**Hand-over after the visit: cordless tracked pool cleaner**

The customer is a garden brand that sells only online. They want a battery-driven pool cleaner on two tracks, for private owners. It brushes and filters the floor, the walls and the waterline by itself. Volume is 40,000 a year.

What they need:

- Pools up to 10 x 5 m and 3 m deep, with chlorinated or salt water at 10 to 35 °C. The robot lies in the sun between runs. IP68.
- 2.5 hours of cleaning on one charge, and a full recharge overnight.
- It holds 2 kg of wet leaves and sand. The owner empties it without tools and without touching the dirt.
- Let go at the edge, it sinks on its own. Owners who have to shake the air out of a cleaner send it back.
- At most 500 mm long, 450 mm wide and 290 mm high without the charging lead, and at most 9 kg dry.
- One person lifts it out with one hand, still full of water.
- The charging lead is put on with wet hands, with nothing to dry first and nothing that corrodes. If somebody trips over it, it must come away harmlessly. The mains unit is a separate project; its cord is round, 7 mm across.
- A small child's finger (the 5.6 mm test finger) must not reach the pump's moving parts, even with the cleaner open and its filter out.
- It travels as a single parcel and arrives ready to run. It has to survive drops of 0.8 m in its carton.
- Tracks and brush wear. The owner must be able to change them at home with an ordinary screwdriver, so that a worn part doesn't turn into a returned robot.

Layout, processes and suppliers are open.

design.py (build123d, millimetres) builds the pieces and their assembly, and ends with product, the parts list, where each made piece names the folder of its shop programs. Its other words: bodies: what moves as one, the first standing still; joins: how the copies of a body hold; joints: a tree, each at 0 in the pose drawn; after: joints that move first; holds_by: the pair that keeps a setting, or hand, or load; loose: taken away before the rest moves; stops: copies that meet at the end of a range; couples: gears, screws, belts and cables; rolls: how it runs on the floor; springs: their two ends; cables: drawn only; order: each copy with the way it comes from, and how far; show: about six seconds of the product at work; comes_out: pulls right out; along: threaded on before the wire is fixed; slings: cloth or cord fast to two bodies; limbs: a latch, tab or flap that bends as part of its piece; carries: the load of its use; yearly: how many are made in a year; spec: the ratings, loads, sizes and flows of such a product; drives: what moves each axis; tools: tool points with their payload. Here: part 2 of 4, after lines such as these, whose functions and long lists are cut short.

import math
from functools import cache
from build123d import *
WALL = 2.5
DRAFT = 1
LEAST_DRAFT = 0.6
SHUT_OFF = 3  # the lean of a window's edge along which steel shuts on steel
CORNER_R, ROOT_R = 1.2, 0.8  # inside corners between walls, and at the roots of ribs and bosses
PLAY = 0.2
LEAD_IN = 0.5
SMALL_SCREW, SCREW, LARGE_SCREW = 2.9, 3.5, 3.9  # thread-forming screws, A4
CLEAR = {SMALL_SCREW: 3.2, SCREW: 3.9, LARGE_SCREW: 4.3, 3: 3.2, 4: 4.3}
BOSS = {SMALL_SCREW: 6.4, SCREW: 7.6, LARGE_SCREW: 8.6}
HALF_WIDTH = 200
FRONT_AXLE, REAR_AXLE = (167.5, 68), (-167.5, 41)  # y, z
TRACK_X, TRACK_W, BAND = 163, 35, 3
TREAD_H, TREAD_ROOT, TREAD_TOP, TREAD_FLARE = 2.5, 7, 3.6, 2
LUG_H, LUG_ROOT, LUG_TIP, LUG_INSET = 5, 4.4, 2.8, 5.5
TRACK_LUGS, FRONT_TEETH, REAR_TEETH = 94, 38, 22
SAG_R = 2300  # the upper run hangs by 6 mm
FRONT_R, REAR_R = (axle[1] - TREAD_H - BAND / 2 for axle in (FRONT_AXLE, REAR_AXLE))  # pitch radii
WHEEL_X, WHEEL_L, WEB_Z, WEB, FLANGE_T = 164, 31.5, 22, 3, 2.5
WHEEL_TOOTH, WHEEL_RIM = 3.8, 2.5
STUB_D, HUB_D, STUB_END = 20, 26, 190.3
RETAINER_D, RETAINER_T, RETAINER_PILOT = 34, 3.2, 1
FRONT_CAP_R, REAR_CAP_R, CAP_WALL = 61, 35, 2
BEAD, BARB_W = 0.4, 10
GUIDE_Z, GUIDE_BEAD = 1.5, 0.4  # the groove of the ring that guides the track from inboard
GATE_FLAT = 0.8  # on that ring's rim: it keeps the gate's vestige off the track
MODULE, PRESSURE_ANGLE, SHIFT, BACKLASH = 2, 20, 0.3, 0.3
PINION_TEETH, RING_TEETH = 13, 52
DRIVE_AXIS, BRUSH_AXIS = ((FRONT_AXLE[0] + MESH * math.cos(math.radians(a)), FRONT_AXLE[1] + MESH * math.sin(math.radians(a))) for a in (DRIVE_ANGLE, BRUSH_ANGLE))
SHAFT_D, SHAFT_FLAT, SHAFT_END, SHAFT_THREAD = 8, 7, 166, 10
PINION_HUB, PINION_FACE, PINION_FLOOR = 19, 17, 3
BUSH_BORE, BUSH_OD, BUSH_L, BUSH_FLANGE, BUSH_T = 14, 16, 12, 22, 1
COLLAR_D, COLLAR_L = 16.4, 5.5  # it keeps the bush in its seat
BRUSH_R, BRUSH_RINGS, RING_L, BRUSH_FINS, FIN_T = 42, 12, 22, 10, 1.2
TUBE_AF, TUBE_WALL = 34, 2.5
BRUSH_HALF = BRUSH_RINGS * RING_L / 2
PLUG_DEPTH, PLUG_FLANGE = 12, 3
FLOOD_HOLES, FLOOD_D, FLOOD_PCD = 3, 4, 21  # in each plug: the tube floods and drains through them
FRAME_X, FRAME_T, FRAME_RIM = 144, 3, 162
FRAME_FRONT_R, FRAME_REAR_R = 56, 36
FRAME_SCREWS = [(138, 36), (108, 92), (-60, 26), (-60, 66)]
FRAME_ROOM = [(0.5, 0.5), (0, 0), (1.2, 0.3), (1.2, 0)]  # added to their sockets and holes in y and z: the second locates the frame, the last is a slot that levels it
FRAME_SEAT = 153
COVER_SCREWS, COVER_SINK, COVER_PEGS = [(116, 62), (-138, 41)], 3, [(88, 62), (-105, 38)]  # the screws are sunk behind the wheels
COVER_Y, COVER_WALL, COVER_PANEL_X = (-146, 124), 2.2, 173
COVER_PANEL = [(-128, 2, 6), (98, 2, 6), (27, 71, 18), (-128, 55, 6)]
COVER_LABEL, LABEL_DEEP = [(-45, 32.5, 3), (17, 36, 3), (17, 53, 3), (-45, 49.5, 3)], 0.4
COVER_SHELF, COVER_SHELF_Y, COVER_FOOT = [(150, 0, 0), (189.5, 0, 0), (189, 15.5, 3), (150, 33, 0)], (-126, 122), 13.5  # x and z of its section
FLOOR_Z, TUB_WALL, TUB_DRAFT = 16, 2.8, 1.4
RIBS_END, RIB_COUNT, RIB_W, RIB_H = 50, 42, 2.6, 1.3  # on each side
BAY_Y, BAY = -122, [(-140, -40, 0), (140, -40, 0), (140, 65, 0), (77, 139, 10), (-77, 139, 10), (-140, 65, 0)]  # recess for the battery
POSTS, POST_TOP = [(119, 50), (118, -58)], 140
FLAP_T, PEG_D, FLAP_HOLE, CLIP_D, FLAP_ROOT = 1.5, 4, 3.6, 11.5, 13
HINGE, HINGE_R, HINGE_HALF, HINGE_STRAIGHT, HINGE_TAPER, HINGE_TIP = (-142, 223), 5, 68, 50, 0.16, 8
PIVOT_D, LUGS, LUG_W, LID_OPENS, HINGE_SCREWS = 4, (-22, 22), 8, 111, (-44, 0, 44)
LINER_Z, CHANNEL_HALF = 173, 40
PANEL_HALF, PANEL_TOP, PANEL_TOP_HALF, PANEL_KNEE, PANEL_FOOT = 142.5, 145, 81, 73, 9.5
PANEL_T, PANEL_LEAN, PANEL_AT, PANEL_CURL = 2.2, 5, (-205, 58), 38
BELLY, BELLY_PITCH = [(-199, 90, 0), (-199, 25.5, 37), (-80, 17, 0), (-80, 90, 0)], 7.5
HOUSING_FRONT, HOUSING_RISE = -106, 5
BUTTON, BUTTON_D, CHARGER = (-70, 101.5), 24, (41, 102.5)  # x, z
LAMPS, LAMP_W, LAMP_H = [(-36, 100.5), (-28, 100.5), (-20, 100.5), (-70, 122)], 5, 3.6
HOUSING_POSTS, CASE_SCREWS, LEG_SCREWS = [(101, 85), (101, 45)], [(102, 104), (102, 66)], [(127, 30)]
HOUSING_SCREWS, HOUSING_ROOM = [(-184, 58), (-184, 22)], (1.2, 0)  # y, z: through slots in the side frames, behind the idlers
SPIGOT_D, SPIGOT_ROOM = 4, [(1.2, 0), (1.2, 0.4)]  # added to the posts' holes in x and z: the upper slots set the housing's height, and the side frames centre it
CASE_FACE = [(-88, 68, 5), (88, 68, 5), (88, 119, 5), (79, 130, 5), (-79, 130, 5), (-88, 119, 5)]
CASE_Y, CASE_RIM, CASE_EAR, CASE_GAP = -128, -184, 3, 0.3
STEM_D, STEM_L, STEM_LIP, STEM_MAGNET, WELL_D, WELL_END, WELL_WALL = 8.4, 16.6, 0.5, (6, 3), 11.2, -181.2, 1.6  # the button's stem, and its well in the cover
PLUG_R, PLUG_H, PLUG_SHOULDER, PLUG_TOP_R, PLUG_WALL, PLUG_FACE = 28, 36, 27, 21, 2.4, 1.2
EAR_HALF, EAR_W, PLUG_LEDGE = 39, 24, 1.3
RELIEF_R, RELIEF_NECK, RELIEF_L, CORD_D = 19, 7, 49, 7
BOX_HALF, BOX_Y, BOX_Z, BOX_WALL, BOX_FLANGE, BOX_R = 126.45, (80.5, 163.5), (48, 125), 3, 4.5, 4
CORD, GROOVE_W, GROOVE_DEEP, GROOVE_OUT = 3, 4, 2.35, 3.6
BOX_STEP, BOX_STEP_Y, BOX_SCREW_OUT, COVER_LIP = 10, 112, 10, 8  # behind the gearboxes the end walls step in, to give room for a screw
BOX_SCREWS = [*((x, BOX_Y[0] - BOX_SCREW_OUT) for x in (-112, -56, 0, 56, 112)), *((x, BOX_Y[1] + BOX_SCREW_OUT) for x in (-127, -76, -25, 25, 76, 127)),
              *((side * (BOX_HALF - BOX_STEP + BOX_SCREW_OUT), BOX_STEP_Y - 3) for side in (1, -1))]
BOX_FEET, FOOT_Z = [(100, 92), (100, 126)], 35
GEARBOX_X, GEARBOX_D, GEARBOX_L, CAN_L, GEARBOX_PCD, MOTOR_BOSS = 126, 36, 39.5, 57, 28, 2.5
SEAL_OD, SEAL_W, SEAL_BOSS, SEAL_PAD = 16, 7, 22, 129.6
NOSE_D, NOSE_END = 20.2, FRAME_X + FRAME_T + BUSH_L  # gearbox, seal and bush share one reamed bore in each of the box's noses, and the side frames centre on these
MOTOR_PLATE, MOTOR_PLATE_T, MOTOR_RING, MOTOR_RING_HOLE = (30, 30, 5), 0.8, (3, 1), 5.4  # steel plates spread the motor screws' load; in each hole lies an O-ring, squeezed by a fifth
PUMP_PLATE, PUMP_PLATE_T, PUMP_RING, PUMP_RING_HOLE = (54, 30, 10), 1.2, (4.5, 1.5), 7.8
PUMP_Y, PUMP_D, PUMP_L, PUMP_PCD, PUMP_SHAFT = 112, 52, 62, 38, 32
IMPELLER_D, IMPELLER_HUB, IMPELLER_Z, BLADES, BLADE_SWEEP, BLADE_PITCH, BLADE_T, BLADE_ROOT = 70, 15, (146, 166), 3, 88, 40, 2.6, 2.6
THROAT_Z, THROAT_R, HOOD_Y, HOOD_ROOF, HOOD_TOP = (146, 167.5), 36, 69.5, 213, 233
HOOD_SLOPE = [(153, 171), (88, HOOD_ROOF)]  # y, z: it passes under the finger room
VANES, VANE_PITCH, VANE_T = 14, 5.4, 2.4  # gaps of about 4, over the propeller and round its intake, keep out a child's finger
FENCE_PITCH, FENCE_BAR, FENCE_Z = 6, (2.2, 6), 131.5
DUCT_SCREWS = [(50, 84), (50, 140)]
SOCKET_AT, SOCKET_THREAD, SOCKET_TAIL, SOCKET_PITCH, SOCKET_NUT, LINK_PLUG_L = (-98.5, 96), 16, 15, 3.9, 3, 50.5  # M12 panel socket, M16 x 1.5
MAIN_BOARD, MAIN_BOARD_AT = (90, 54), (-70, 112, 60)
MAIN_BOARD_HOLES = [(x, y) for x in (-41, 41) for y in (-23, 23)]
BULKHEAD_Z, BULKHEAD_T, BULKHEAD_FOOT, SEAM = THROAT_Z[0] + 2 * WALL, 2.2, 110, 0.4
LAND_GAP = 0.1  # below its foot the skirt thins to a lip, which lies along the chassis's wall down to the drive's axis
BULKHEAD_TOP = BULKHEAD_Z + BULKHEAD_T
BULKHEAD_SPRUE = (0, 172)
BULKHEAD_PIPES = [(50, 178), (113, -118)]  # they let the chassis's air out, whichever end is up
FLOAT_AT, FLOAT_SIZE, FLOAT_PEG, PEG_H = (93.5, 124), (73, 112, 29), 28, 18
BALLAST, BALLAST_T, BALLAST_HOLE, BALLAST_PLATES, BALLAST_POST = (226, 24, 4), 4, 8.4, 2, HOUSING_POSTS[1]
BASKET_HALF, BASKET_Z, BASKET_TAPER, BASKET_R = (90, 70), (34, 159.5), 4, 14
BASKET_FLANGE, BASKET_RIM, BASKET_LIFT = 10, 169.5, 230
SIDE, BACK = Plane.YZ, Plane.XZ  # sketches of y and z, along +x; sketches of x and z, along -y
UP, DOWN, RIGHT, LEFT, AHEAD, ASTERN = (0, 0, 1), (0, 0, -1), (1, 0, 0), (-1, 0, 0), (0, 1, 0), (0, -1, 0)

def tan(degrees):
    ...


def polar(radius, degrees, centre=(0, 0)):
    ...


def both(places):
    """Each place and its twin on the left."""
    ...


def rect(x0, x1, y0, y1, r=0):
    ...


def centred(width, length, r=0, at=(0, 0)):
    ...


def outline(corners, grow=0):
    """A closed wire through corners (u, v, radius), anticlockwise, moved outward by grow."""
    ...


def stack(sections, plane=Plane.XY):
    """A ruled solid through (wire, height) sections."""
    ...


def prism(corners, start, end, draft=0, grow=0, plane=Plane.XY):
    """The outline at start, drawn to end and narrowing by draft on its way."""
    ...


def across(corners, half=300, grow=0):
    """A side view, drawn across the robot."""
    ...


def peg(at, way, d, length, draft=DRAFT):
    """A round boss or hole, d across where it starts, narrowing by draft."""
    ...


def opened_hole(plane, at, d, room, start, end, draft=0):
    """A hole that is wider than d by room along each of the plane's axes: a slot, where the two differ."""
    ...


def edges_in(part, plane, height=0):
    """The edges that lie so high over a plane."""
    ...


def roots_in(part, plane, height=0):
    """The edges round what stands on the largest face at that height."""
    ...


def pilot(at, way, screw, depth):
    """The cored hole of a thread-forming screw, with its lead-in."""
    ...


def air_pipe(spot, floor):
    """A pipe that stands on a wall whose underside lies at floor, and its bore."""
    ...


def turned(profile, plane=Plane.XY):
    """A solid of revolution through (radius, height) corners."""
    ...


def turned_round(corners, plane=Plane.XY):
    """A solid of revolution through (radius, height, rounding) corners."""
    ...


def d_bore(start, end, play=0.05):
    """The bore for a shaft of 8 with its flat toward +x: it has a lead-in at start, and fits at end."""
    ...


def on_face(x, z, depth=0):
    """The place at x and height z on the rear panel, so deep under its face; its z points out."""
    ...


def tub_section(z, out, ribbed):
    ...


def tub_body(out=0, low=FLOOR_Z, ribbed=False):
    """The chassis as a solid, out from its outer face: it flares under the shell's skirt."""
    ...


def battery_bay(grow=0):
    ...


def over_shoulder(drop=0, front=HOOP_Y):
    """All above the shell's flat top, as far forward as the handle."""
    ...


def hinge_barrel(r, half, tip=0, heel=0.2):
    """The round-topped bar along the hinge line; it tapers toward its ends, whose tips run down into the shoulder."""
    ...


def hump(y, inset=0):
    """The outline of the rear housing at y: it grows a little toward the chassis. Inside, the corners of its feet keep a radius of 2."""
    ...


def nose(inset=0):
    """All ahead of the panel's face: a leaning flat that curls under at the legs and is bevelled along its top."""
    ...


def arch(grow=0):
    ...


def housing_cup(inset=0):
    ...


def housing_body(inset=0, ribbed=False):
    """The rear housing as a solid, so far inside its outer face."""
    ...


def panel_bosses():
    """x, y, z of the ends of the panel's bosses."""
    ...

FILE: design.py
def housing_wells(grow=0):
    """Cored from behind, under the panel: the posts that reach the chassis, and the sockets of the panel's bosses."""
    return ([peg((x, BAY_Y - 14 + grow, z), ASTERN, 5.5 + 2 * grow, 75, -DRAFT) for x, z in both(HOUSING_POSTS)]
            + [peg((x, y + grow, z), ASTERN, BOSS[SCREW] + 2 * (PLAY + grow), 25, -DRAFT) for x, y, z in panel_bosses()])


def housing_pins():
    """Cored from the right, under the side frame: the screws' holes, and a pocket in the boss behind each."""
    pockets = [prism(rect(y - length, y - 4, z - 1.8, z + 1.8, 1), FRAME_X + 1, FRAME_X - 10.3, DRAFT, plane=SIDE) for (y, z), length in zip(HOUSING_SCREWS, (14, 8.5))]
    return [pilot((FRAME_X, y, z), LEFT, SCREW, 10.8) for y, z in HOUSING_SCREWS] + pockets


def make_rear_housing():
    r, wells = BOSS[SCREW] / 2, housing_wells(WALL)
    bosses = [prism(rect(FRAME_X - 12.5, FRAME_X + 2, z - r, z + r, 2), -y - r, 22 - y, -DRAFT, plane=BACK) for y, z in HOUSING_SCREWS]
    with BuildPart() as room:
        add(housing_cup(WALL))
        fillet(room.edges().filter_by(lambda edge: edge.geom_type == GeomType.BSPLINE and edge.bounding_box().max.Y < -170 and (abs(edge.center().X) > PANEL_HALF - 4 or edge.center().Z > PANEL_TOP - 4)), CORNER_R)
        add(arch(WALL) - across(BELLY, grow=-WALL), mode=Mode.SUBTRACT)
        fillet(room.edges(Select.NEW).filter_by_position(Axis.Y, -210, HOUSING_FRONT - 1), CORNER_R)
        add(wells[:-2], mode=Mode.SUBTRACT)
        fillet(room.edges(Select.NEW).filter_by_position(Axis.Y, -210, CASE_RIM - 2 * WALL), ROOT_R)
        add([*wells[-2:], *bosses, *(boss.mirror(SIDE) for boss in bosses)], mode=Mode.SUBTRACT)
    with BuildPart() as housing:
        add(housing_body(ribbed=True))
        add(room.part, mode=Mode.SUBTRACT)
        add(tub_body(RIB_H + 0.4, -6) - [peg((x, -100, z), ASTERN, 16, 70, 0) for x, z in both(HOUSING_POSTS)], mode=Mode.SUBTRACT)
        add([peg((x, BAY_Y, z), ASTERN, BOSS[SCREW], 13, -DRAFT) for x, z in both(HOUSING_POSTS)] + [peg((x, BAY_Y, z), AHEAD, SPIGOT_D, 3.5) for x, z in both(HOUSING_POSTS)]
            + [peg((x, BAY_Y - BALLAST_PLATES * BALLAST_T - PLAY, z), ASTERN, 10.4, 4, -DRAFT) for x, z in both([BALLAST_POST])]  # their shoulders trap the ballast against the chassis
            + [peg((side * FRAME_X, y, z), (-side, 0, 0), BOSS[SCREW] - 0.4, 2.5, 0) for y, z in HOUSING_SCREWS for side in (1, -1)])
        add([prism(CASE_FACE, 187, 215, grow=0.8, plane=BACK), *housing_wells(), *housing_pins(), *(pin.mirror(SIDE) for pin in housing_pins())], mode=Mode.SUBTRACT)
        add([peg((x, BAY_Y - 2, z), ASTERN, 3, 13, -DRAFT) for x, z in both(HOUSING_POSTS)] + [peg((x, y - 1, z), AHEAD, CLEAR[SCREW], 5, 0) for x, y, z in panel_bosses()], mode=Mode.SUBTRACT)
    return housing.part


def make_rear_panel():
    with BuildPart() as inside:
        add(nose(PANEL_T))
        add([peg(at, ASTERN, BOSS[SCREW], 25, -DRAFT) for at in panel_bosses()], mode=Mode.SUBTRACT)
    with BuildPart() as panel:
        add(stack([hump(-212), hump(-170)], BACK) & nose())
        add([inside.part, arch()], mode=Mode.SUBTRACT)
        r = BUTTON_D / 2 + PLAY
        add([on_face(*BUTTON) * turned([(0, -4), (r, -4), (r, -1.1), (r + 4.2, 0.3), (0, 0.3)]), on_face(*LAMPS[1]) * prism(centred(27, 8, 3), 0.3, -0.9, 40), on_face(*LAMPS[3]) * prism(centred(9, 7.4, 2.4), 0.3, -0.9, 40)]
            + [pilot(at, ASTERN, SCREW, at[1] - on_face(at[0], max(at[2], 58), PANEL_T + 0.2 + 2.5 * (at[2] < 58)).position.Y) for at in panel_bosses()], mode=Mode.SUBTRACT)
        add([on_face(*lamp) * prism(centred(LAMP_W, LAMP_H, 0.6), 1, -4, grow=0.1) for lamp in LAMPS], mode=Mode.SUBTRACT)
    return panel.part


# ---------------------------------------------------------------- tracks, wheels and side frames


def loop_runs(front, rear, grow=0):
    """The four runs of a loop round both axles at these radii: bottom, front, the hanging top, rear."""
    f, b = Vector(FRONT_AXLE), Vector(REAR_AXLE)
    span, line = (f - b).length, math.degrees(math.atan2((f - b).Y, (f - b).X))
    low = line - 90 - math.degrees(math.asin((front - rear) / span))
    over = Vector(polar(SAG_R + rear, line + math.degrees(math.acos(((SAG_R + rear) ** 2 + span**2 - (SAG_R + front) ** 2) / (2 * span * (SAG_R + rear)))), REAR_AXLE))
    a, c = (math.degrees(math.atan2((over - p).Y, (over - p).X)) for p in (f, b))
    arc = lambda r, start, end, centre: Edge.make_three_point_arc(*(polar(r, t, centre) for t in (start, (start + end) / 2, end)))
    return [Edge.make_line(polar(rear + grow, low, REAR_AXLE), polar(front + grow, low, FRONT_AXLE)), arc(front + grow, low, a, FRONT_AXLE),
            arc(SAG_R - grow, a + 180, c + 180, (over.X, over.Y)), arc(rear + grow, c, low + 360, REAR_AXLE)]


@cache
def track_stations():
    """A place for each of the track's lugs, on its pitch line: x along the track, y inward."""
    runs = loop_runs(FRONT_R, REAR_R)
    pitch, places, s = sum(run.length for run in runs) / TRACK_LUGS, [], 4
    for run in runs:
        while s < run.length:
            way = run.tangent_at(s / run.length)
            places.append(Location(run.position_at(s / run.length), math.degrees(math.atan2(way.Y, way.X))))
            s += pitch
        s -= run.length
    return places


def make_track():
    half, mid = TRACK_W / 2, BAND / 2
    lug = prism([(-LUG_ROOT / 2, mid - 0.4, 0), (LUG_ROOT / 2, mid - 0.4, 0), (LUG_TIP / 2, mid + LUG_H, 0), (-LUG_TIP / 2, mid + LUG_H, 0)], LUG_INSET - half, half - LUG_INSET)
    flared = lambda width, end, flare: outline([(u * (width / 2 + out), u * v, 0) for u in (1, -1) for out, v in ((flare, -end), (0, 4 - end), (0, end - 4), (flare, end))])
    tread = stack([(flared(TREAD_ROOT, half - 0.5, TREAD_FLARE), mid - 0.5), (flared(TREAD_TOP, half - 3.5, TREAD_FLARE / 5), mid + TREAD_H)], BACK)
    with BuildPart() as track:
        with BuildSketch():
            add(Face(Wire(loop_runs(FRONT_R, REAR_R, mid)), [Wire(loop_runs(FRONT_R, REAR_R, -mid))]))
        extrude(amount=half, both=True)
        add([place * lug for place in track_stations()] + [place * tread for place in track_stations()[::2]])
    return track.part


def gear_outline(teeth, root, tip, fat):
    """Involute teeth, one of them on +x; fat is added to each flank."""
    pitch = MODULE * teeth / 2
    base = pitch * math.cos(math.radians(PRESSURE_ANGLE))
    involute = lambda r: math.sqrt(max(r * r / base**2 - 1, 0)) - math.acos(min(base / r, 1))
    half = lambda r: math.degrees((MODULE * (math.pi / 4 + SHIFT * tan(PRESSURE_ANGLE)) + fat) / pitch + involute(pitch) - involute(r))
    foot, edges = max(base, root), []
    for k in range(teeth):
        at = 360 * k / teeth
        up, down = ([polar(r, at + way * half(r)) for r in (foot, (foot + tip) / 2, tip)] for way in (-1, 1))
        gap = [polar(root, at + half(root)), polar(root, at + 360 / teeth - half(root))]
        edges += [Edge.make_three_point_arc(*up), Edge.make_line(up[-1], down[-1]), Edge.make_three_point_arc(*down[::-1])]
        edges += Wire.make_polygon([down[0], *gap, polar(foot, at + 360 / teeth - half(foot))] if root < base else gap, close=False).edges()
    return Wire(edges)


def sprocket_outline(radius, teeth, slim):
    """The wheel's rim with the teeth that drive the track; a gap lies on +x."""
    edges, tip, root = [], radius - BAND / 2 - slim, radius - BAND / 2 - LUG_H - 0.3 - slim
    wide = lambda r: math.degrees((WHEEL_TOOTH / 2 - slim) / r)
    for k in range(teeth):
        at, pitch = 360 * (k + 0.5) / teeth, 360 / teeth
        top, gap = [polar(tip, at + u * wide(tip)) for u in (-1, 0, 1)], [polar(root, a) for a in (at + wide(root), at + pitch / 2, at + pitch - wide(root))]
        edges += [Edge.make_line(polar(root, at - wide(root)), top[0]), Edge.make_three_point_arc(*top), Edge.make_line(top[-1], gap[0]), Edge.make_three_point_arc(*gap)]
    return Wire(edges)


def wheel_bore(radius):
    return radius - BAND / 2 - LUG_H - 0.3 - WHEEL_RIM


def guide_seat(radius):
    return radius - BAND / 2 - LUG_H - 0.65 - GUIDE_BEAD


def wheel_blank(radius, teeth):
    """Toothed rim, outer flange, the groove of the inner one and the seat of the cap; z points outward from the inner face."""
    flange, bore, seat, start = WHEEL_L - FLANGE_T, wheel_bore(radius), guide_seat(radius), GUIDE_Z + FLANGE_T + 0.1
    with BuildPart() as blank:
        add(stack([(sprocket_outline(radius, teeth, (flange - start) * tan(LEAST_DRAFT)), start), (sprocket_outline(radius, teeth, 0), flange)]))
        add(turned([(0, 0), (seat - 0.1, 0), (seat + GUIDE_BEAD, GUIDE_Z - 0.4), (seat + GUIDE_BEAD, GUIDE_Z), (seat, GUIDE_Z), (seat, start), (0, start)]))
        add(peg((0, 0, flange), UP, 2 * radius - BAND - 0.2, FLANGE_T, 0))
        add(turned_round([(0, WEB_Z + WEB, 0), (bore, WEB_Z + WEB, CORNER_R), (bore, WHEEL_L - 2, 0), (bore - BEAD, WHEEL_L - 1.4, 0), (bore - BEAD, WHEEL_L - 0.9, 0), (bore, WHEEL_L, 0), (0, WHEEL_L, 0)]), mode=Mode.SUBTRACT)
    return blank.part


def guide_ring(radius):
    """A wheel's inner flange, which snaps on once the track is there; the lugs run between the two flanges with 0.5 each side."""
    seat, rim = guide_seat(radius), radius - BAND / 2 - 0.1
    with BuildPart() as guide:
        with BuildSketch(Plane.XZ):
            Polygon((seat, 0), (rim, 0), (rim, FLANGE_T - 0.6), (rim - 1.5, FLANGE_T), (seat + LEAD_IN, FLANGE_T), (seat, FLANGE_T - 2 * LEAD_IN), align=None)
        revolve(axis=Axis.Z)
        split(bisect_by=SIDE.offset(rim - GATE_FLAT), keep=Keep.BOTTOM)
    return guide.part


def make_front_guide():
    return guide_ring(FRONT_R)


def make_idler_guide():
    return guide_ring(REAR_R)


def wheel_hub():
    return peg((0, 0, WEB_Z), DOWN, HUB_D, WEB_Z, LEAST_DRAFT), turned([(0, 0), (STUB_D / 2 + PLAY + LEAD_IN, 0), (STUB_D / 2 + PLAY, LEAD_IN), (STUB_D / 2 + PLAY - WHEEL_L * tan(LEAST_DRAFT), WHEEL_L), (0, WHEEL_L)])


def make_front_wheel():
    pitch, slim = MODULE * RING_TEETH / 2, WEB_Z * tan(LEAST_DRAFT)
    hub, bore = wheel_hub()
    with BuildPart() as wheel:
        add(wheel_blank(FRONT_R, FRONT_TEETH))
        add(stack([(gear_outline(RING_TEETH, pitch - 1.2 + out, pitch + 2.7 + out, BACKLASH / 2 + out), z) for out, z in ((slim, 0), (0, WEB_Z))]), mode=Mode.SUBTRACT)  # the ring gear
        add(hub)
        fillet(roots_in(wheel, Plane.XY, WEB_Z), CORNER_R)
        add(bore, mode=Mode.SUBTRACT)
        with BuildSketch(Plane.XY.offset(WEB_Z - 1)):  # four windows between ribbed spokes
            Circle(47)
            Rectangle(100, 28, mode=Mode.SUBTRACT)
            Rectangle(28, 100, mode=Mode.SUBTRACT)
            fillet(vertices(), 5)
        extrude(amount=WEB + 2, mode=Mode.SUBTRACT)
        with BuildSketch(Plane.XY.offset(WEB_Z + WEB)):
            with PolarLocations(34.5, 4), GridLocations(0, 11, 1, 3):
                Rectangle(29, 1.8)
        extrude(amount=3)
    return wheel.part


def make_idler():
    hub, bore = wheel_hub()
    with BuildPart() as wheel:
        add(wheel_blank(REAR_R, REAR_TEETH))
        add(peg((0, 0, 0), UP, 2 * wheel_bore(REAR_R), WEB_Z, LEAST_DRAFT), mode=Mode.SUBTRACT)
        add(hub)
        add([Rot(0, 0, 60 * k) * prism(rect(HUB_D / 2 - 1, wheel_bore(REAR_R) + 1, -1, 1), WEB_Z + 1, 8, LEAST_DRAFT) for k in range(6)])  # ribs
        add(bore, mode=Mode.SUBTRACT)
    return wheel.part


def cap_skirt(radius, top):
    """The skirt with four barbs that snap behind a wheel's bead."""
    r, end = wheel_bore(radius) - BEAD - 0.05, WHEEL_L - 4.6
    barbs = turned([(r - 1, end), (r - 0.1, end), (r + BEAD, WHEEL_L - 3), (r + BEAD + 0.02, WHEEL_L - 2.1), (r, WHEEL_L - 1.5), (r - 1, WHEEL_L - 1.5)])
    return [turned([(r - 1.5, top), (r - 1.3, end), (r - 0.1, end), (r, WHEEL_L), (r + BEAD + 0.05, WHEEL_L), (r + BEAD + 0.1, top)]),
            *(barbs & (Rot(0, 0, 90 * k) * prism(rect(0, radius, -BARB_W / 2, BARB_W / 2), 0, top)) for k in range(4))]


def cap_notch(r):
    """For the screwdriver that pries a cap off."""
    return prism(rect(r - 3, r + 1, -6, 6), WHEEL_L + 1.6, WHEEL_L - 1, -SHUT_OFF)


def make_front_cap():
    top, r = HALF_WIDTH - WHEEL_X, FRONT_CAP_R
    with BuildPart() as cap:
        with BuildSketch(Plane.XZ):
            Polygon((0, top - 0.6), (1, top - 0.6), (1.3, top - 1.2), (2.5, top - 1.2), (3, top - 0.8), (r - 7, top - 0.8), (r - 5, top), (r - 0.15, top), (r, WHEEL_L), (r - CAP_WALL, WHEEL_L), (r - CAP_WALL - 0.2, top - 0.8 - CAP_WALL), (0, top - 0.8 - CAP_WALL), align=None)
            fillet(vertices().group_by(Axis.Y)[-1].sort_by(Axis.X)[-1], 1.5)
        revolve(axis=Axis.Z)
        add(cap_skirt(FRONT_R, top - 2))
        add(cap_notch(r), mode=Mode.SUBTRACT)
    return cap.part


def make_idler_cap():
    top, r, w = HALF_WIDTH - WHEEL_X, REAR_CAP_R, CAP_WALL
    with BuildPart() as cap:
        with BuildSketch(Plane.XZ):
            Polygon((0, top - 0.6), (8, top - 0.6), (8.5, top - 1.1), (21.5, top - 1.1), (22.5, top - 3.4), (23.7, top - 3.4), (r - 3.5, top), (r - 0.15, top), (r, WHEEL_L), (r - w, WHEEL_L),
                    (r - w - 0.2, top - w), (r - 3.2, top - w), (24.2, top - 3.4 - w), (21, top - 3.4 - w), (20, top - 1.1 - w), (0, top - 1.1 - w), align=None)
            fillet(vertices().group_by(Axis.Y)[-1].sort_by(Axis.X)[-1], 1.2)
        revolve(axis=Axis.Z)
        add(cap_skirt(REAR_R, top - 3.3))
        add(cap_notch(r), mode=Mode.SUBTRACT)
    return cap.part


def frame_loop(grow):
    return Wire(loop_runs(FRAME_FRONT_R, FRAME_REAR_R, grow))


def rim_inside(wall):
    """The inside of the frame's rim; its hanging run is a spline."""
    bottom, front, top, rear = loop_runs(FRAME_FRONT_R, FRAME_REAR_R, -wall)
    return Wire([bottom, front, Edge.make_spline([top @ (k / 4) for k in range(5)], tangents=[top % 0, top % 1]), rear])


def frame_hollows(grow=0):
    """Cored from the chassis side: the stub axles and the sockets of the chassis's bosses."""
    collar, taper = WHEEL_X - 0.3 - WALL + grow, (STUB_END - WHEEL_X) * tan(LEAST_DRAFT)
    r, end, (inside, root) = STUB_D / 2 - WALL + grow, STUB_END - WALL + grow, (0, ROOT_R) if grow else (CORNER_R, 0)
    stub = [(0, FRAME_X - 1, 0), (r + 4.4, FRAME_X - 1, 0), (r + 4, collar, inside), (r, collar, root), (r - taper, end, inside), (0, end, 0)]
    return ([turned_round(stub, Plane((0, *axle), z_dir=RIGHT)) for axle in (FRONT_AXLE, REAR_AXLE)]
            + [opened_hole(SIDE, spot, BOSS[LARGE_SCREW] + PLAY + 2 * grow, room, FRAME_SEAT + grow, FRAME_X - 1, -DRAFT) for spot, room in zip(FRAME_SCREWS, FRAME_ROOM)])


@cache
def make_right_frame():
    floor, seat = FRAME_X + FRAME_T, FRAME_X + FRAME_T + BUSH_L
    with BuildPart() as tray:
        add(stack([(rim_inside(FRAME_T), floor), (rim_inside(WALL - 0.1), FRAME_RIM + 1)], SIDE))
        fillet(edges_in(tray, SIDE, floor), FRAME_T / 2)
    with BuildPart() as room:
        add(prism(rect(-250, 250, -30, 160), floor, FRAME_RIM + 2, plane=SIDE))
        add([*frame_hollows(WALL), peg((seat, *BRUSH_AXIS), LEFT, BUSH_FLANGE, BUSH_L + 1, -DRAFT), peg((seat - 1, *DRIVE_AXIS), LEFT, NOSE_D + 2 * WALL, BUSH_L, -DRAFT)], mode=Mode.SUBTRACT)
        add([peg((FRAME_RIM - COVER_SINK - COVER_WALL, y, z), LEFT, BOSS[SCREW], BUSH_L, -DRAFT) for y, z in COVER_SCREWS], mode=Mode.SUBTRACT)
        add([peg((seat - 1, y, z), LEFT, 10, BUSH_L, -DRAFT) for y, z in COVER_PEGS]
            + [prism(rect(y - 1.1, y + 1.1, -10, 140), floor - 1, seat - 1, DRAFT, plane=SIDE) for y in (-148, -122, -84, 0, 60)]
            + [prism(rect(-155, -66, z - 1.1, z + 1.1), floor - 1, seat - 2, DRAFT, plane=SIDE) for z in (24, 54)], mode=Mode.SUBTRACT)  # ribs
        fillet(edges_in(room, SIDE, floor), ROOT_R)
        add(tray.part, mode=Mode.INTERSECT)
    with BuildPart() as frame:
        add(stack([(frame_loop(-0.4), FRAME_X), (frame_loop(0), FRAME_RIM)], SIDE))
        add(frame_hollows(WALL))
        add(across(rect(-300, 300, -50, 200), FRAME_X), mode=Mode.SUBTRACT)
        add([room.part, *frame_hollows()], mode=Mode.SUBTRACT)
        add([peg((STUB_END - 1, y, z), LEFT, 8, 14) for y, z in (FRONT_AXLE, REAR_AXLE)])
        nose_seat = peg((FRAME_X, *DRIVE_AXIS), RIGHT, NOSE_D + PLAY - 2 * (FRAME_X - SEAL_PAD) * tan(LEAST_DRAFT), BUSH_L + FRAME_T, LEAST_DRAFT)
        add([pilot((STUB_END, y, z), LEFT, LARGE_SCREW, 16) for y, z in (FRONT_AXLE, REAR_AXLE)]
            + [nose_seat, seat_bore(FRAME_X, seat, Plane((0, *BRUSH_AXIS), z_dir=RIGHT))]
            + [opened_hole(SIDE, spot, CLEAR[LARGE_SCREW], more, FRAME_SEAT - 1, FRAME_SEAT + 4) for spot, more in zip(FRAME_SCREWS, FRAME_ROOM)]
            + [opened_hole(SIDE, spot, CLEAR[SCREW], HOUSING_ROOM, FRAME_X - 1, floor + 1) for spot in HOUSING_SCREWS]
            + [pilot((FRAME_RIM - COVER_SINK - COVER_WALL, y, z), LEFT, SCREW, 14) for y, z in COVER_SCREWS]
            + [peg((seat, y, z), LEFT, 4.6, BUSH_L, LEAST_DRAFT) for y, z in COVER_PEGS], mode=Mode.SUBTRACT)
    return frame.part


def make_left_frame():
    with BuildPart() as frame:
        add(mirror(make_right_frame(), SIDE, mode=Mode.PRIVATE))
    return frame.part


def cover_swellings(inset=0):
    """The side cover's raised panel and the shelf over the track's lugs."""
    start = FRAME_RIM - 0.6 - inset
    rear, front = COVER_SHELF_Y
    ends = prism([(rear, -8, 0), (front + 12, -8, 0), (front - 24, 40, 0), (rear, 40, 0)], start, HALF_WIDTH, 3, -inset, SIDE)
    return [prism(COVER_PANEL, start, COVER_PANEL_X - inset, 12, -inset * 0.8, SIDE), prism(COVER_SHELF, -200, 200, grow=-inset, plane=BACK) & ends]


def cover_wells(grow=0):
    """The seats of its screws."""
    return [peg((FRAME_RIM - COVER_SINK - grow, y, z), RIGHT, 7.6 + 2 * grow, COVER_SINK + grow + (-1 if grow else 1), -2) for y, z in COVER_SCREWS]


@cache
def make_right_cover():
    with BuildPart() as room:
        add(cover_swellings(COVER_WALL)[0])
        fillet(edges_in(room, SIDE, COVER_PANEL_X - COVER_WALL), COVER_WALL / 2)
        add(cover_swellings(COVER_WALL)[1])
    with BuildPart() as cover:
        add(cover_swellings()[0])
        fillet(cover.faces().sort_by(Axis.X)[-1].edges(), 2.5)
        add(stack([(frame_loop(-WALL - 0.4), x) for x in (FRAME_RIM - COVER_WALL, FRAME_RIM)], SIDE) & across(rect(*COVER_Y, 0, 200)))
        add([cover_swellings()[1], *cover_wells(COVER_WALL)])
        add([room.part, across(rect(-200, 200, -20, COVER_FOOT))], mode=Mode.SUBTRACT)
        fillet(edges_in(cover, SIDE, FRAME_RIM).filter_by_position(Axis.Y, COVER_Y[0] + 1, COVER_Y[1] - 1).filter_by_position(Axis.Z, COVER_FOOT + 1, COVER_PANEL[2][1]), COVER_WALL / 2)
        fillet(edges_in(cover, SIDE, COVER_PANEL_X).sort_by(Axis.Z)[0], COVER_WALL / 2)
        add([peg((FRAME_RIM - 10, y, z), RIGHT, 4, 9 if y > 0 else 20, -LEAST_DRAFT) for y, z in COVER_PEGS])
        add(prism(COVER_LABEL, COVER_PANEL_X - LABEL_DEEP, COVER_PANEL_X + 1, -20, plane=SIDE), mode=Mode.SUBTRACT)
        add([*cover_wells(), *(peg((FRAME_RIM, y, z), LEFT, CLEAR[SCREW], 8, 0) for y, z in COVER_SCREWS)], mode=Mode.SUBTRACT)
    return cover.part


def make_left_cover():
    with BuildPart() as cover:
        add(mirror(make_right_cover(), SIDE, mode=Mode.PRIVATE))
    return cover.part


def lug_slot(x):
    return prism(centred(LUG_W + 2 * PLAY, 24, at=(x, HINGE[0])), HINGE[1] - 4, HINGE[1] + 10, -SHUT_OFF)


def make_hinge_cover():
    y, z = HINGE
    opened = Plane((0, y, z), z_dir=RIGHT, x_dir=(0, *polar(1, LID_OPENS + 16)))
    with BuildPart() as room:
        add(hinge_barrel(HINGE_R - 1.8, HINGE_HALF - 2))
        add([prism(centred(LUG_W + 12, 20, at=(x, y)), z - 10, z + 10, -DRAFT) for x in LUGS] + [peg((x, y, z - 9), UP, 6.6, 20, -DRAFT) for x in HINGE_SCREWS], mode=Mode.SUBTRACT)
    with BuildPart() as cover:
        add(hinge_barrel(HINGE_R, HINGE_HALF, HINGE_TIP) & over_shoulder())
        add(room.part, mode=Mode.SUBTRACT)
        add([peg((x, y, z - 8), UP, 6, 8, -DRAFT) for x in HINGE_SCREWS])
        r = PIVOT_D / 2 + PLAY
        for x in LUGS:  # seats of the pivots, and open slots for the lugs
            add(prism([(y - r - 0.1, z - 6, 0), (y + r + 0.1, z - 6, 0), (y + r, z + r, r - 0.05), (y - r, z + r, r - 0.05)], x - LUG_W / 2 - 7, x + LUG_W / 2 + 7, plane=SIDE), mode=Mode.SUBTRACT)
            add(prism(rect(-8, 12, -12, PIVOT_D / 2), x - LUG_W, x + LUG_W, plane=opened) & lug_slot(x), mode=Mode.SUBTRACT)
        add([pilot((x, y, z - 8), UP, SMALL_SCREW, 11) for x in HINGE_SCREWS], mode=Mode.SUBTRACT)
    return cover.part

# ---------------------------------------------------------------- charging plug; z points out of the panel


def plug_plan(half, flare):
    """The plan of the plug's two ears, which flare into its round body."""
    right = [(half - 25, -EAR_W / 2 - flare, 0), (half - 11, -EAR_W / 2 - 0.5, 6), (half, 0.5 - EAR_W / 2, 8.5)]
    right += [(x, -y, r) for x, y, r in reversed(right)]
    return right + [(-x, -y, r) for x, y, r in right]


def plug_body(inset=0, r=0):
    low = -inset
    round_part = turned_round([(0, low, 0), (PLUG_R - inset, low, 0), (PLUG_R - 0.7 - inset, PLUG_SHOULDER - inset / 3, r), (PLUG_TOP_R - inset * 0.4, PLUG_H - inset, r), (0, PLUG_H - inset, 0)])
    rows = [(EAR_HALF, 12, low), (EAR_HALF - 0.5, 11.6, 9 - inset / 2), (EAR_HALF - 7, 11, 13 - inset / 2), (EAR_HALF - 12.5, 10, 22 - inset / 2)]
    return round_part + stack([(outline(plug_plan(half, flare), -inset), z) for half, flare, z in rows])


def plug_mouth(inset, start, end, draft=0):
    """The outline of the plug's mouth, so far inside its outer face."""
    return peg((0, 0, start), UP, 2 * (PLUG_R - inset), end - start, draft) + prism(plug_plan(EAR_HALF, 12), start, end, draft, -inset)


def make_plug_body():
    with BuildPart() as body:
        add(plug_body())
        add([plug_body(PLUG_WALL, CORNER_R), peg((0, 0, PLUG_H - 4), UP, 2 * RELIEF_NECK + 2, 5, 0)], mode=Mode.SUBTRACT)
        add(plug_mouth(PLUG_WALL - PLUG_LEDGE, -1, PLUG_FACE), mode=Mode.SUBTRACT)  # the ledge to which its face is welded
    return body.part


def make_strain_relief():
    neck, bore, start = RELIEF_NECK, CORD_D / 2, 16
    ribs = [corner for k in range(4) for z in [start + 7.5 * k] for r in [neck - 0.35 * k] for corner in ((r, z), (r - 1.2, z + 0.2), (r - 1.2, z + 1.6), (r - 0.1, z + 1.8))]
    with BuildPart() as relief:
        with BuildSketch(Plane.XZ):
            with BuildLine():
                Polyline((bore, RELIEF_L), (bore, -PLUG_WALL - 3), (neck + 0.5, -PLUG_WALL - 3), (neck + 1.8, -PLUG_WALL - 0.6), (neck + 1.8, -PLUG_WALL), (neck + 1, -PLUG_WALL), (neck + 1, 0), (RELIEF_R, 0), (RELIEF_R, 1.2))
                ThreePointArc((RELIEF_R, 1.2), (15, 4.4), (10, 6.3))
                ThreePointArc((10, 6.3), (7.9, 8), (neck + 0.2, 11))
                Polyline((neck + 0.2, 11), *ribs, (neck - 1.6, RELIEF_L), (bore, RELIEF_L))
            make_face()
        revolve(axis=Axis.Z)
    return relief.part


def make_button():
    """z = 0 is the panel's face. Water gets behind it through two grooves, so that depth can't press it; its stem carries a magnet."""
    r, seat, end, (d, height) = BUTTON_D / 2, -PANEL_T, -STEM_L, STEM_MAGNET
    with BuildPart() as button:
        with BuildSketch(Plane.XZ):
            Polygon((0, 0.2), (r - 0.8, 0.2), (r, -0.5), (r, seat), (r + 3, seat), (r + 3, seat - 1.6), (r - 1.2, seat - 1.6), (r - 1.4, -1.3), (STEM_D / 2 + 0.2, -1.3), (STEM_D / 2, end),
                    (d / 2 - 0.4, end), (d / 2 - 0.4, end + STEM_LIP), (d / 2, end + STEM_LIP), (d / 2, end + STEM_LIP + height), (0, end + STEM_LIP + height), align=None)
        revolve(axis=Axis.Z)
        with Locations((0, r + 1, seat - 1.6), (0, -r - 1, seat - 1.6)):
            Box(4, 6, 1.8, mode=Mode.SUBTRACT)
    return button.part


# ---------------------------------------------------------------- gears, hubs and brush


def make_retainer():
    r = RETAINER_D / 2
    with BuildPart() as retainer:
        with BuildSketch(Plane.XZ):
            Polygon((CLEAR[LARGE_SCREW] / 2, RETAINER_PILOT), (STUB_D / 2 - 0.15, RETAINER_PILOT), (STUB_D / 2 + 0.25, 0), (r, 0), (r, RETAINER_T - 1.4), (r - 1, RETAINER_T), (CLEAR[LARGE_SCREW] / 2, RETAINER_T), align=None)
        revolve(axis=Axis.Z)
    return retainer.part


def journal():
    """The hub that runs in a bush; z = 0 is the end of the shaft."""
    r, taper, collar = (BUSH_BORE - PLAY) / 2, (PINION_HUB - COLLAR_L) * tan(LEAST_DRAFT), COLLAR_D / 2
    return turned([(0, -PINION_HUB), (r - taper - LEAD_IN, -PINION_HUB), (r - taper, LEAD_IN - PINION_HUB), (r, -COLLAR_L), (collar - 0.1, -COLLAR_L), (collar, 0), (collar, PINION_FLOOR), (0, PINION_FLOOR)])


def make_pinion():
    pitch, slim = MODULE * PINION_TEETH / 2, PINION_FACE * tan(LEAST_DRAFT)
    with BuildPart() as pinion:
        add(stack([(gear_outline(PINION_TEETH, pitch - 1.9 - less, pitch + 2.4 - less, -BACKLASH / 2 - less), z) for less, z in ((0, 0), (slim, PINION_FACE))]))
        add(journal())
        add([d_bore(-PINION_HUB, 0), peg((0, 0, PINION_FLOOR), UP, 16, PINION_FACE, -DRAFT), peg((0, 0, -1), UP, CLEAR[4], 6, 0)], mode=Mode.SUBTRACT)
    return pinion.part


def make_brush_journal():
    with BuildPart() as hub:
        add(journal())
        with BuildSketch():
            Circle(BUSH_FLANGE / 2)
        extrude(amount=PINION_FLOOR)
        add([d_bore(-PINION_HUB, 0), peg((0, 0, -1), UP, CLEAR[4], 6, 0)], mode=Mode.SUBTRACT)
    return hub.part


def make_brush_shaft():
    with BuildPart() as shaft:
        Cylinder(SHAFT_D / 2, 2 * SHAFT_END)
        chamfer(shaft.edges().filter_by(GeomType.CIRCLE), LEAD_IN)
        with Locations((SHAFT_FLAT, 0, 0)):  # the flat runs from end to end, so that the shaft draws out of a worn brush
            Box(SHAFT_D, SHAFT_D, 2 * SHAFT_END, mode=Mode.SUBTRACT)
        for way in (1, -1):  # M4 for the pinion's and the journal's screws
            add([peg((0, 0, way * SHAFT_END), (0, 0, -way), 4, SHAFT_THREAD, 0), peg((0, 0, way * SHAFT_END), (0, 0, -way), 3.3, SHAFT_THREAD + 3, 0)], mode=Mode.SUBTRACT)
    return shaft.part


def hexagon(flats, r):
    return [(*polar(flats / math.sqrt(3), 60 * k), r) for k in range(6)]


def make_brush_tube():
    with BuildPart() as tube:
        with BuildSketch():
            RegularPolygon(TUBE_AF / 2, 6, major_radius=False)
            RegularPolygon(TUBE_AF / 2 - TUBE_WALL, 6, major_radius=False, mode=Mode.SUBTRACT)
        extrude(amount=BRUSH_HALF, both=True)
    return tube.part


def make_brush_plug():
    """z = 0 is the tube's end, which seats beside a round relief at the spigot's root."""
    spigot, end, relief = hexagon(TUBE_AF - 2 * TUBE_WALL - PLAY, 2), FRAME_X - BRUSH_HALF - 0.5, ROOT_R + 0.1
    with BuildPart() as groove:
        add(prism(spigot, 0, relief, DRAFT, 2 * relief) - prism(spigot, 0, relief, -DRAFT))
        fillet(edges_in(groove, Plane.XY, relief), ROOT_R)
    with BuildPart() as room:
        add(prism(hexagon(TUBE_AF - 2 * TUBE_WALL - PLAY - 4, 1.5), 0, -PLUG_DEPTH, -LEAST_DRAFT) - peg((0, 0, 0), DOWN, 13, PLUG_DEPTH))
        fillet(edges_in(room, Plane.XY), CORNER_R)
    with BuildPart() as plug:
        with BuildSketch():
            Circle(TUBE_AF / 2 + 6)
        extrude(amount=PLUG_FLANGE)
        add([peg((0, 0, PLUG_FLANGE), UP, 14, end - PLUG_FLANGE), peg((0, 0, PLUG_FLANGE), UP, 24, end - PLUG_FLANGE) - peg((0, 0, PLUG_FLANGE), UP, 19, end, -DRAFT)])
        fillet(edges_in(plug, Plane.XY, PLUG_FLANGE).sort_by(SortBy.RADIUS)[:-1], CORNER_R)
        add(prism(spigot, 0, -PLUG_DEPTH, LEAST_DRAFT))
        add([room.part, groove.part, d_bore(-PLUG_DEPTH, 0), d_bore(end, 0)], mode=Mode.SUBTRACT)
        with PolarLocations(FLOOD_PCD / 2, FLOOD_HOLES, 60):
            add(peg((0, 0, 0), UP, FLOOD_D, end + 1, -DRAFT), mode=Mode.SUBTRACT)
    return plug.part


def make_brush_ring():
    half = RING_L / 2
    fin = [(TUBE_AF / 2 + 1, -FIN_T * 0.65, 0), (BRUSH_R, -FIN_T / 2, 0.5), (BRUSH_R, FIN_T / 2, 0.5), (TUBE_AF / 2 + 1, FIN_T * 0.65, 0)]
    with BuildPart() as ring:
        for way in (1, -1):
            add([prism(hexagon(TUBE_AF + 5, 4), 0, way * half, LEAST_DRAFT), *(Rot(0, 0, 360 * k / BRUSH_FINS) * prism(fin, 0, way * (half - 0.6), LEAST_DRAFT) for k in range(BRUSH_FINS))])
        add([prism(hexagon(TUBE_AF, 0), 0, way * half, -LEAST_DRAFT) for way in (1, -1)], mode=Mode.SUBTRACT)
    return ring.part


# ---------------------------------------------------------------- sealed motor unit and pump

BOX_END = [(BOX_HALF - BOX_STEP, BOX_Y[0], BOX_R), (BOX_HALF - BOX_STEP, BOX_STEP_Y, 10), (BOX_HALF, BOX_STEP_Y + BOX_STEP, BOX_R), (BOX_HALF, BOX_Y[1], BOX_R)]
BOX_INSIDE = BOX_END + [(-x, y, r) for x, y, r in reversed(BOX_END)]
BOX_RIM = rect(-BOX_HALF - 8, BOX_HALF + 8, BOX_Y[0] - 14.5, BOX_Y[1] + 14.5, 6)
COVER_TOP = BOX_Z[1] + BOX_WALL


def box_body(out):
    """The motor box as a solid, out from its inside; its lower front edge is cut away over the brush, and its floor's edges are round."""
    chamfer_line = [(60, BOX_Z[0] + BOX_WALL, 0), (136, BOX_Z[0] + BOX_WALL, 6), (177.5, BOX_Z[0] + 52.5, 0), (177.5, 140, 0), (60, 140, 0)]
    tub = (prism(BOX_INSIDE, BOX_Z[1], BOX_Z[0] - 1, LEAST_DRAFT, out) & across(chamfer_line, grow=out)).solid()
    floor = [edge for face in tub.faces() if face.normal_at().Z < -0.5 for edge in face.edges()]
    return tub.fillet(BOX_WALL / 2 + out, [edge for edge in floor if floor.count(edge) == 1])


def gearbox_screws(centre=(0, 0)):
    return [polar(GEARBOX_PCD / 2, 45 + 90 * k, centre) for k in range(4)]


def seat_bore(start, end, plane):
    """A reamed bore for seals and bushes, with its lead-in at end."""
    return turned([(0, start - 1), (SEAL_OD / 2, start - 1), (SEAL_OD / 2, end - LEAD_IN), (SEAL_OD / 2 + 2 * LEAD_IN, end + LEAD_IN), (0, end + LEAD_IN)], plane)


def box_pins():
    """The nose's bore and the screw holes in the right end wall."""
    return [seat_bore(GEARBOX_X, NOSE_END, Plane((0, *DRIVE_AXIS), z_dir=RIGHT)), *(peg((SEAL_PAD + 1, *spot), LEFT, CLEAR[3], 6, 0) for spot in gearbox_screws(DRIVE_AXIS))]


def socket_hole(grow=0):
    return peg((SOCKET_AT[0], BOX_Y[0] + 2, SOCKET_AT[1]), ASTERN, SOCKET_THREAD + PLAY + 2 * grow, 60, 0)


def board_spots(centre, holes):
    return [(centre[0] + u, centre[1] + v) for u, v in holes]


def make_motor_box():
    y, z = DRIVE_AXIS
    under, posts = BOX_Z[1] - BOX_FLANGE, board_spots(MAIN_BOARD_AT, MAIN_BOARD_HOLES)
    with BuildPart() as room:
        add(box_body(0))
        add([prism(centred(4, 2.8, at=(y + u, z + 5.5)), side * GEARBOX_X, side * (GEARBOX_X + 2), plane=SIDE) for side in (1, -1) for u in (14, -14)], mode=Mode.SUBTRACT)  # pads that stand the gearboxes square
        add([peg((*spot, MAIN_BOARD_AT[2]), DOWN, BOSS[SMALL_SCREW], 12, -DRAFT) for spot in posts], mode=Mode.SUBTRACT)
        add([prism(rect(x - 1.1, x + 1.1, BOX_Y[0] - 2, BOX_Y[1] + 2), BOX_Z[0], BOX_Z[0] + 7) for x in (-96, -56, 0, 40, 80)], mode=Mode.SUBTRACT)  # floor ribs
    with BuildPart() as box:
        add([box_body(BOX_WALL), prism(BOX_RIM, BOX_Z[1], under, 2)])
        fillet(roots_in(box, Plane.XY, under), BOX_WALL / 2)
        add([peg((*spot, under + 1), DOWN, BOSS[SCREW], 10) for spot in BOX_SCREWS] + [peg((*spot, BOX_Z[0] + 1), DOWN, BOSS[SCREW] + 0.4, BOX_Z[0] + 1 - FOOT_Z) for spot in both(BOX_FEET)]
            + [prism(centred(*MOTOR_PLATE, DRIVE_AXIS), side * (GEARBOX_X + 1), side * SEAL_PAD, grow=1, plane=SIDE) for side in (1, -1)]
            + [peg((side * SEAL_PAD, y, z), (side, 0, 0), NOSE_D, NOSE_END - SEAL_PAD, LEAST_DRAFT) for side in (1, -1)])
        add(room.part, mode=Mode.SUBTRACT)
        with BuildSketch(Plane.XY.offset(BOX_Z[1])):  # the O-ring's groove
            add(Face(outline(BOX_INSIDE, GROOVE_OUT + GROOVE_W / 2), [outline(BOX_INSIDE, GROOVE_OUT - GROOVE_W / 2)]))
        extrude(amount=-GROOVE_DEEP, mode=Mode.SUBTRACT)
        add([*box_pins(), *(hole.mirror(SIDE) for hole in box_pins()), socket_hole()] + [pilot((*spot, BOX_Z[1]), DOWN, SCREW, 11.5) for spot in BOX_SCREWS]
            + [pilot((*spot, FOOT_Z), UP, SCREW, 13) for spot in both(BOX_FEET)] + [pilot((*spot, MAIN_BOARD_AT[2]), DOWN, SMALL_SCREW, 9) for spot in posts], mode=Mode.SUBTRACT)
    return box.part


def make_motor_cover():
    top, seals = COVER_TOP, BOX_Z[1] + MOTOR_BOSS + 2 * SEAL_W + 0.8
    with BuildPart() as cover:
        add(prism(BOX_RIM, BOX_Z[1], top, 2))
        add(prism(BOX_INSIDE, BOX_Z[1], BOX_Z[1] - COVER_LIP, 2, -0.3) - prism(BOX_INSIDE, BOX_Z[1], BOX_Z[1] - COVER_LIP, -DRAFT, -2.6))  # the lip that centres and stiffens it
        fillet(cover.faces().filter_by(Plane.XY).group_by(Axis.Z)[1].sort_by(SortBy.AREA)[-1].edges(), CORNER_R)
        add([prism(rect(x - 1.1, x + 1.1, BOX_Y[0] - 4, BOX_Y[1] + 4), top - 1, top + 3) for x in (-112, -90, -68, -34, 34, 68, 90, 112)])
        add([prism(centred(2.4, BOX_Y[1] - BOX_STEP_Y + 2, at=(side * (BOX_HALF + 2), (BOX_Y[1] + BOX_STEP_Y) / 2 + 3)), top - 1, top + 9, DRAFT) for side in (1, -1)])  # beams over the seal's ends
        add([peg((0, PUMP_Y, top), UP, SEAL_BOSS, seals - top), *(peg((*spot, THROAT_Z[0]), DOWN, BOSS[SCREW], THROAT_Z[0] - top + 1, -DRAFT) for spot in both(DUCT_SCREWS))])
        fillet(roots_in(cover, Plane.XY, top), ROOT_R)
        add([seat_bore(BOX_Z[1], seals, Plane((0, PUMP_Y, 0))), *(pilot((*spot, THROAT_Z[0]), DOWN, SCREW, 17) for spot in both(DUCT_SCREWS))], mode=Mode.SUBTRACT)
        with Locations(Plane.XY.offset(top)):
            with Locations(*BOX_SCREWS):
                Hole(CLEAR[SCREW] / 2, BOX_WALL)
            with Locations(*both([(PUMP_PCD / 2, PUMP_Y)])):
                Hole(CLEAR[4] / 2, BOX_WALL)
    return cover.part


MOTOR_PLATE_HOLES = [(0, 0, NOSE_D + PLAY), *((*spot, MOTOR_RING_HOLE) for spot in gearbox_screws())]
PUMP_PLATE_HOLES = [(0, 0, SEAL_BOSS + PLAY), *both([(PUMP_PCD / 2, 0, PUMP_RING_HOLE)])]


def flat_piece(size, thickness, holes):
    """A rounded plate with holes (x, y, d)."""
    with BuildPart() as plate:
        with BuildSketch():
            RectangleRounded(*size)
            for x, y, d in holes:
                with Locations((x, y)):
                    Circle(d / 2, mode=Mode.SUBTRACT)
        extrude(amount=thickness)
    return plate.part


def make_gearmotor_plate():
    """Its screws are tightened to 0.4 N m: 5 MPa on the box."""
    return flat_piece(MOTOR_PLATE, MOTOR_PLATE_T, MOTOR_PLATE_HOLES)


def make_pump_plate():
    """Its screws are tightened to 1 N m: 9 MPa on the cover."""
    return flat_piece(PUMP_PLATE, PUMP_PLATE_T, PUMP_PLATE_HOLES)


def blade(inner, outer, under, over):
    """A slice of the propeller's helix between two radii, from under to over its middle; it turns anticlockwise from above."""
    sections = []
    for k in range(7):
        a = BLADE_SWEEP * k / 6
        z = BLADE_ROOT + BLADE_PITCH * a / 360
        sections.append(Wire.make_polygon([(*polar(r, -a), z + h) for r, h in ((inner, -under), (outer, -under), (outer, over), (inner, over))]))
    return Solid.make_loft(sections)


def under_parting(inner, outer):
    """Between two radii, all under a parting that climbs along each blade and falls to the next."""
    first, last = 2, BLADE_SWEEP - 2
    climb = [(a, BLADE_ROOT + BLADE_PITCH * a / 360) for a in (first + (last - first) * k / 6 for k in range(7))]
    fall = [(last + (first + 360 / BLADES - last) * k / 2, climb[-1][1] + (climb[0][1] - climb[-1][1]) * k / 2) for k in (1, 2)]
    one = Solid.make_loft([Wire.make_polygon([(*polar(r, -a), h) for r, h in ((inner, -1), (outer, -1), (outer, z), (inner, z))]) for a, z in climb + fall], ruled=True)
    return [Rot(0, 0, 360 * k / BLADES) * one for k in range(BLADES)]


def make_impeller():
    """z = 0 is the hub's lower end."""
    height, floor, r = IMPELLER_Z[1] - IMPELLER_Z[0], BOX_Z[1] + PUMP_SHAFT - IMPELLER_Z[0], IMPELLER_D / 2
    swept = prism([(0, 0, 0), *((*polar(r + 14, -a), 0) for a in (BLADE_SWEEP - 2, BLADE_SWEEP / 2, 2))], -1, height) & peg((0, 0, -1), UP, IMPELLER_D, height, 0)
    with BuildPart() as one:
        add(blade(IMPELLER_HUB / 2 - 1.5, r + 1, BLADE_T / 2, BLADE_T / 2))
        add(swept, mode=Mode.INTERSECT)
    with BuildPart() as impeller:
        add(peg((0, 0, 0), UP, IMPELLER_HUB, height))
        add([third & peg((0, 0, 0), UP, IMPELLER_HUB + 0.2, height, -DRAFT) for third in under_parting(IMPELLER_HUB / 2 - 1, IMPELLER_HUB)])  # there the hub's draft runs the other way
        with PolarLocations(0, BLADES):
            add(one.part)
        add([d_bore(0, floor), peg((0, 0, floor + PINION_FLOOR), UP, 10, height, -DRAFT), peg((0, 0, floor - 1), UP, CLEAR[4], 6, 0)], mode=Mode.SUBTRACT)
    return impeller.part


DUCT_HALF, DUCT_Y = 62, (61.2, PUMP_Y + 52)
DUCT_FLANGE = rect(-DUCT_HALF, DUCT_HALF, *DUCT_Y, 2)


def make_throat():
    (low, high), length, deep = THROAT_Z, DUCT_Y[1] - DUCT_Y[0], FENCE_BAR[1]
    bar = prism(centred(*FENCE_BAR), low, FENCE_Z, LEAST_DRAFT)
    with BuildPart() as throat:
        add(prism(DUCT_FLANGE, low, low + WALL))
        add(peg((0, PUMP_Y, low + 1), UP, 2 * (THROAT_R + WALL), high - low - 1, LEAST_DRAFT))
        with Locations((0, sum(DUCT_Y) / 2)):  # a fence round the intake, which ends 3.5 over the motor cover
            with GridLocations(FENCE_PITCH, length - deep - 1, int(2 * DUCT_HALF / FENCE_PITCH), 2):
                add(bar)
            with GridLocations(2 * DUCT_HALF - deep - 1, FENCE_PITCH, 2, int((length - 2 * deep) / FENCE_PITCH)):
                add(bar, rotation=(0, 0, 90))
        with BuildSketch(Plane.XZ.offset(-PUMP_Y)):  # the bore and its bell mouth
            with BuildLine():
                Polyline((THROAT_R + 3, low), (0, low), (0, high), (THROAT_R - 0.25, high), (THROAT_R, low + 3))
                RadiusArc((THROAT_R, low + 3), (THROAT_R + 3, low), -3)
            make_face()
        revolve(axis=Axis((0, PUMP_Y, 0), UP), mode=Mode.SUBTRACT)
        add([peg((*spot, low - 1), UP, CLEAR[SCREW], 5, 0) for spot in both(DUCT_SCREWS)], mode=Mode.SUBTRACT)
    return throat.part


def hood_body(inset=0):
    r, foot, (low, high) = THROAT_R + 2 * WALL + 1.5, THROAT_Z[0] + WALL, map(Vector, HOOD_SLOPE)
    plan = prism([(-r, HOOD_Y - 3.2, 0), (r, HOOD_Y - 3.2, 0), (r, PUMP_Y + r, r - 0.5), (-r, PUMP_Y + r, r - 0.5)], foot - inset, 220, DRAFT, -inset)
    toe = low * 2 - high
    return plan & across([(30, toe.Y, 0), (toe.X, toe.Y, 0), (high.X, high.Y, 30), (30, high.Y, 0)], grow=-inset)


def hood_mouth():
    """The way out over the sill; up to the roof its edge leans for the shut-off."""
    sill, top = LINER_Z - 0.5, HOOD_TOP + 1
    roof = HOOD_Y + (HOOD_ROOF - sill) * tan(SHUT_OFF)
    return across([(20, sill, 0), (HOOD_Y, sill, 0), (roof, HOOD_ROOF, 0), (roof + (top - HOOD_ROOF) * tan(LEAST_DRAFT), top, 0), (20, top, 0)])


def make_hood():
    foot, sill = THROAT_Z[0] + WALL, THROAT_Z[1] + 0.5
    vane = across([(HOOD_Y - 1.5, sill, 0), (HOOD_Y + 5, sill, 0), (HOOD_Y + 12, HOOD_ROOF - 1, 0), (HOOD_Y - 1.5, HOOD_ROOF - 1, 0)]) & prism(centred(VANE_T, 300), HOOD_ROOF, sill - 1, LEAST_DRAFT)
    with BuildPart() as hood:
        add([hood_body(), prism(DUCT_FLANGE, foot, foot + WALL), prism(rect(-41, 41, HOOD_Y, HOOD_Y + 4.3), HOOD_ROOF - 1, HOOD_TOP, LEAST_DRAFT)])
        add(hood_body(WALL), mode=Mode.SUBTRACT)
        with GridLocations(VANE_PITCH, 0, VANES, 1):  # tied to roof and sill, they keep fingers from the propeller
            add(vane)
        add(hood_mouth(), mode=Mode.SUBTRACT)
        add([peg((*spot, foot - 1), UP, CLEAR[SCREW], 5, 0) for spot in both(DUCT_SCREWS)], mode=Mode.SUBTRACT)
    return hood.part


def bulkhead_body(inset=0):
    """The bulkhead as a solid, so far inside its outer face; the foot of its skirt follows the chassis's wall."""
    out, low, high = -TUB_WALL - LAND_GAP - inset, DRIVE_AXIS[1] - 1 if inset else BULKHEAD_FOOT, BULKHEAD_TOP - inset
    return Solid.make_loft([Pos(0, 0, z - BULKHEAD_FOOT) * tub_section(BULKHEAD_FOOT, out - (z - BULKHEAD_FOOT) * tan(LEAST_DRAFT), False) for z in (low, high)], ruled=True)


def bulkhead_land():
    return Solid.make_loft([tub_section(z, -TUB_WALL - LAND_GAP, False) for z in (DRIVE_AXIS[1], (DRIVE_AXIS[1] + BULKHEAD_FOOT) / 2, BULKHEAD_FOOT)])


def make_bulkhead():
    """It closes the chassis round the basket's rim and the hood, so that the pump draws through inlet and filter."""
    top, fit, half = BULKHEAD_TOP, BASKET_FLANGE + SEAM, 44 + SEAM
    rear, (y, z), r = HOOD_Y - 3.2 - SEAM, DRIVE_AXIS, NOSE_D / 2 + SEAM
    with BuildPart() as bulkhead:
        add([bulkhead_body(), bulkhead_land()])
        add([bulkhead_body(BULKHEAD_T), battery_bay(TUB_WALL + LAND_GAP)], mode=Mode.SUBTRACT)
        add(across([(y - r - 0.1, z - 2, 0), (y + r + 0.1, z - 2, 0), (y + r - 0.1, z + r, r - 0.3), (y - r + 0.1, z + r, r - 0.3)]), mode=Mode.SUBTRACT)  # it closes the saddles over the motor box's noses
        add([prism(BASKET_TOP, top - 1, BASKET_RIM, LEAST_DRAFT, fit + BULKHEAD_T), *(peg((x, y, BULKHEAD_Z + 1), DOWN, 15, BULKHEAD_Z - POST_TOP - 2) for x, y in both(POSTS)),
             *(peg((x, y + v * FLOAT_PEG, top - 1), UP, PEG_D + 0.4, PEG_H + 1) for x, y in both([FLOAT_AT]) for v in (1, -1))])
        add(peg((*BULKHEAD_SPRUE, top - 1), UP, 5, PEG_H + 1))  # the sprue's stub
        for pipe, bore in (air_pipe(spot, BULKHEAD_Z) for spot in both(BULKHEAD_PIPES)):
            add(pipe)
            add(bore, mode=Mode.SUBTRACT)
        add([stack([(outline(BASKET_TOP, fit + out), z) for out, z in ((-0.1, BULKHEAD_Z - 1), (0, BASKET_Z[1] - 2), (0.8, BASKET_RIM))]),
             prism([(-half, rear, 0), (half, rear, 0), (half, PUMP_Y + half, 44), (-half, PUMP_Y + half, 44)], BULKHEAD_Z - 1, top + 1),
             *(turned([(0, POST_TOP), (5.2, POST_TOP), (5, top - 0.7), (6.4, top - 0.7), (6.4, top + 1), (0, top + 1)], Plane((x, y, 0))) for x, y in both(POSTS)),
             *(peg((*spot, BULKHEAD_Z - 1), UP, CLEAR[LARGE_SCREW], 5, 0) for spot in both(DUCT_SCREWS))], mode=Mode.SUBTRACT)
    return bulkhead.part
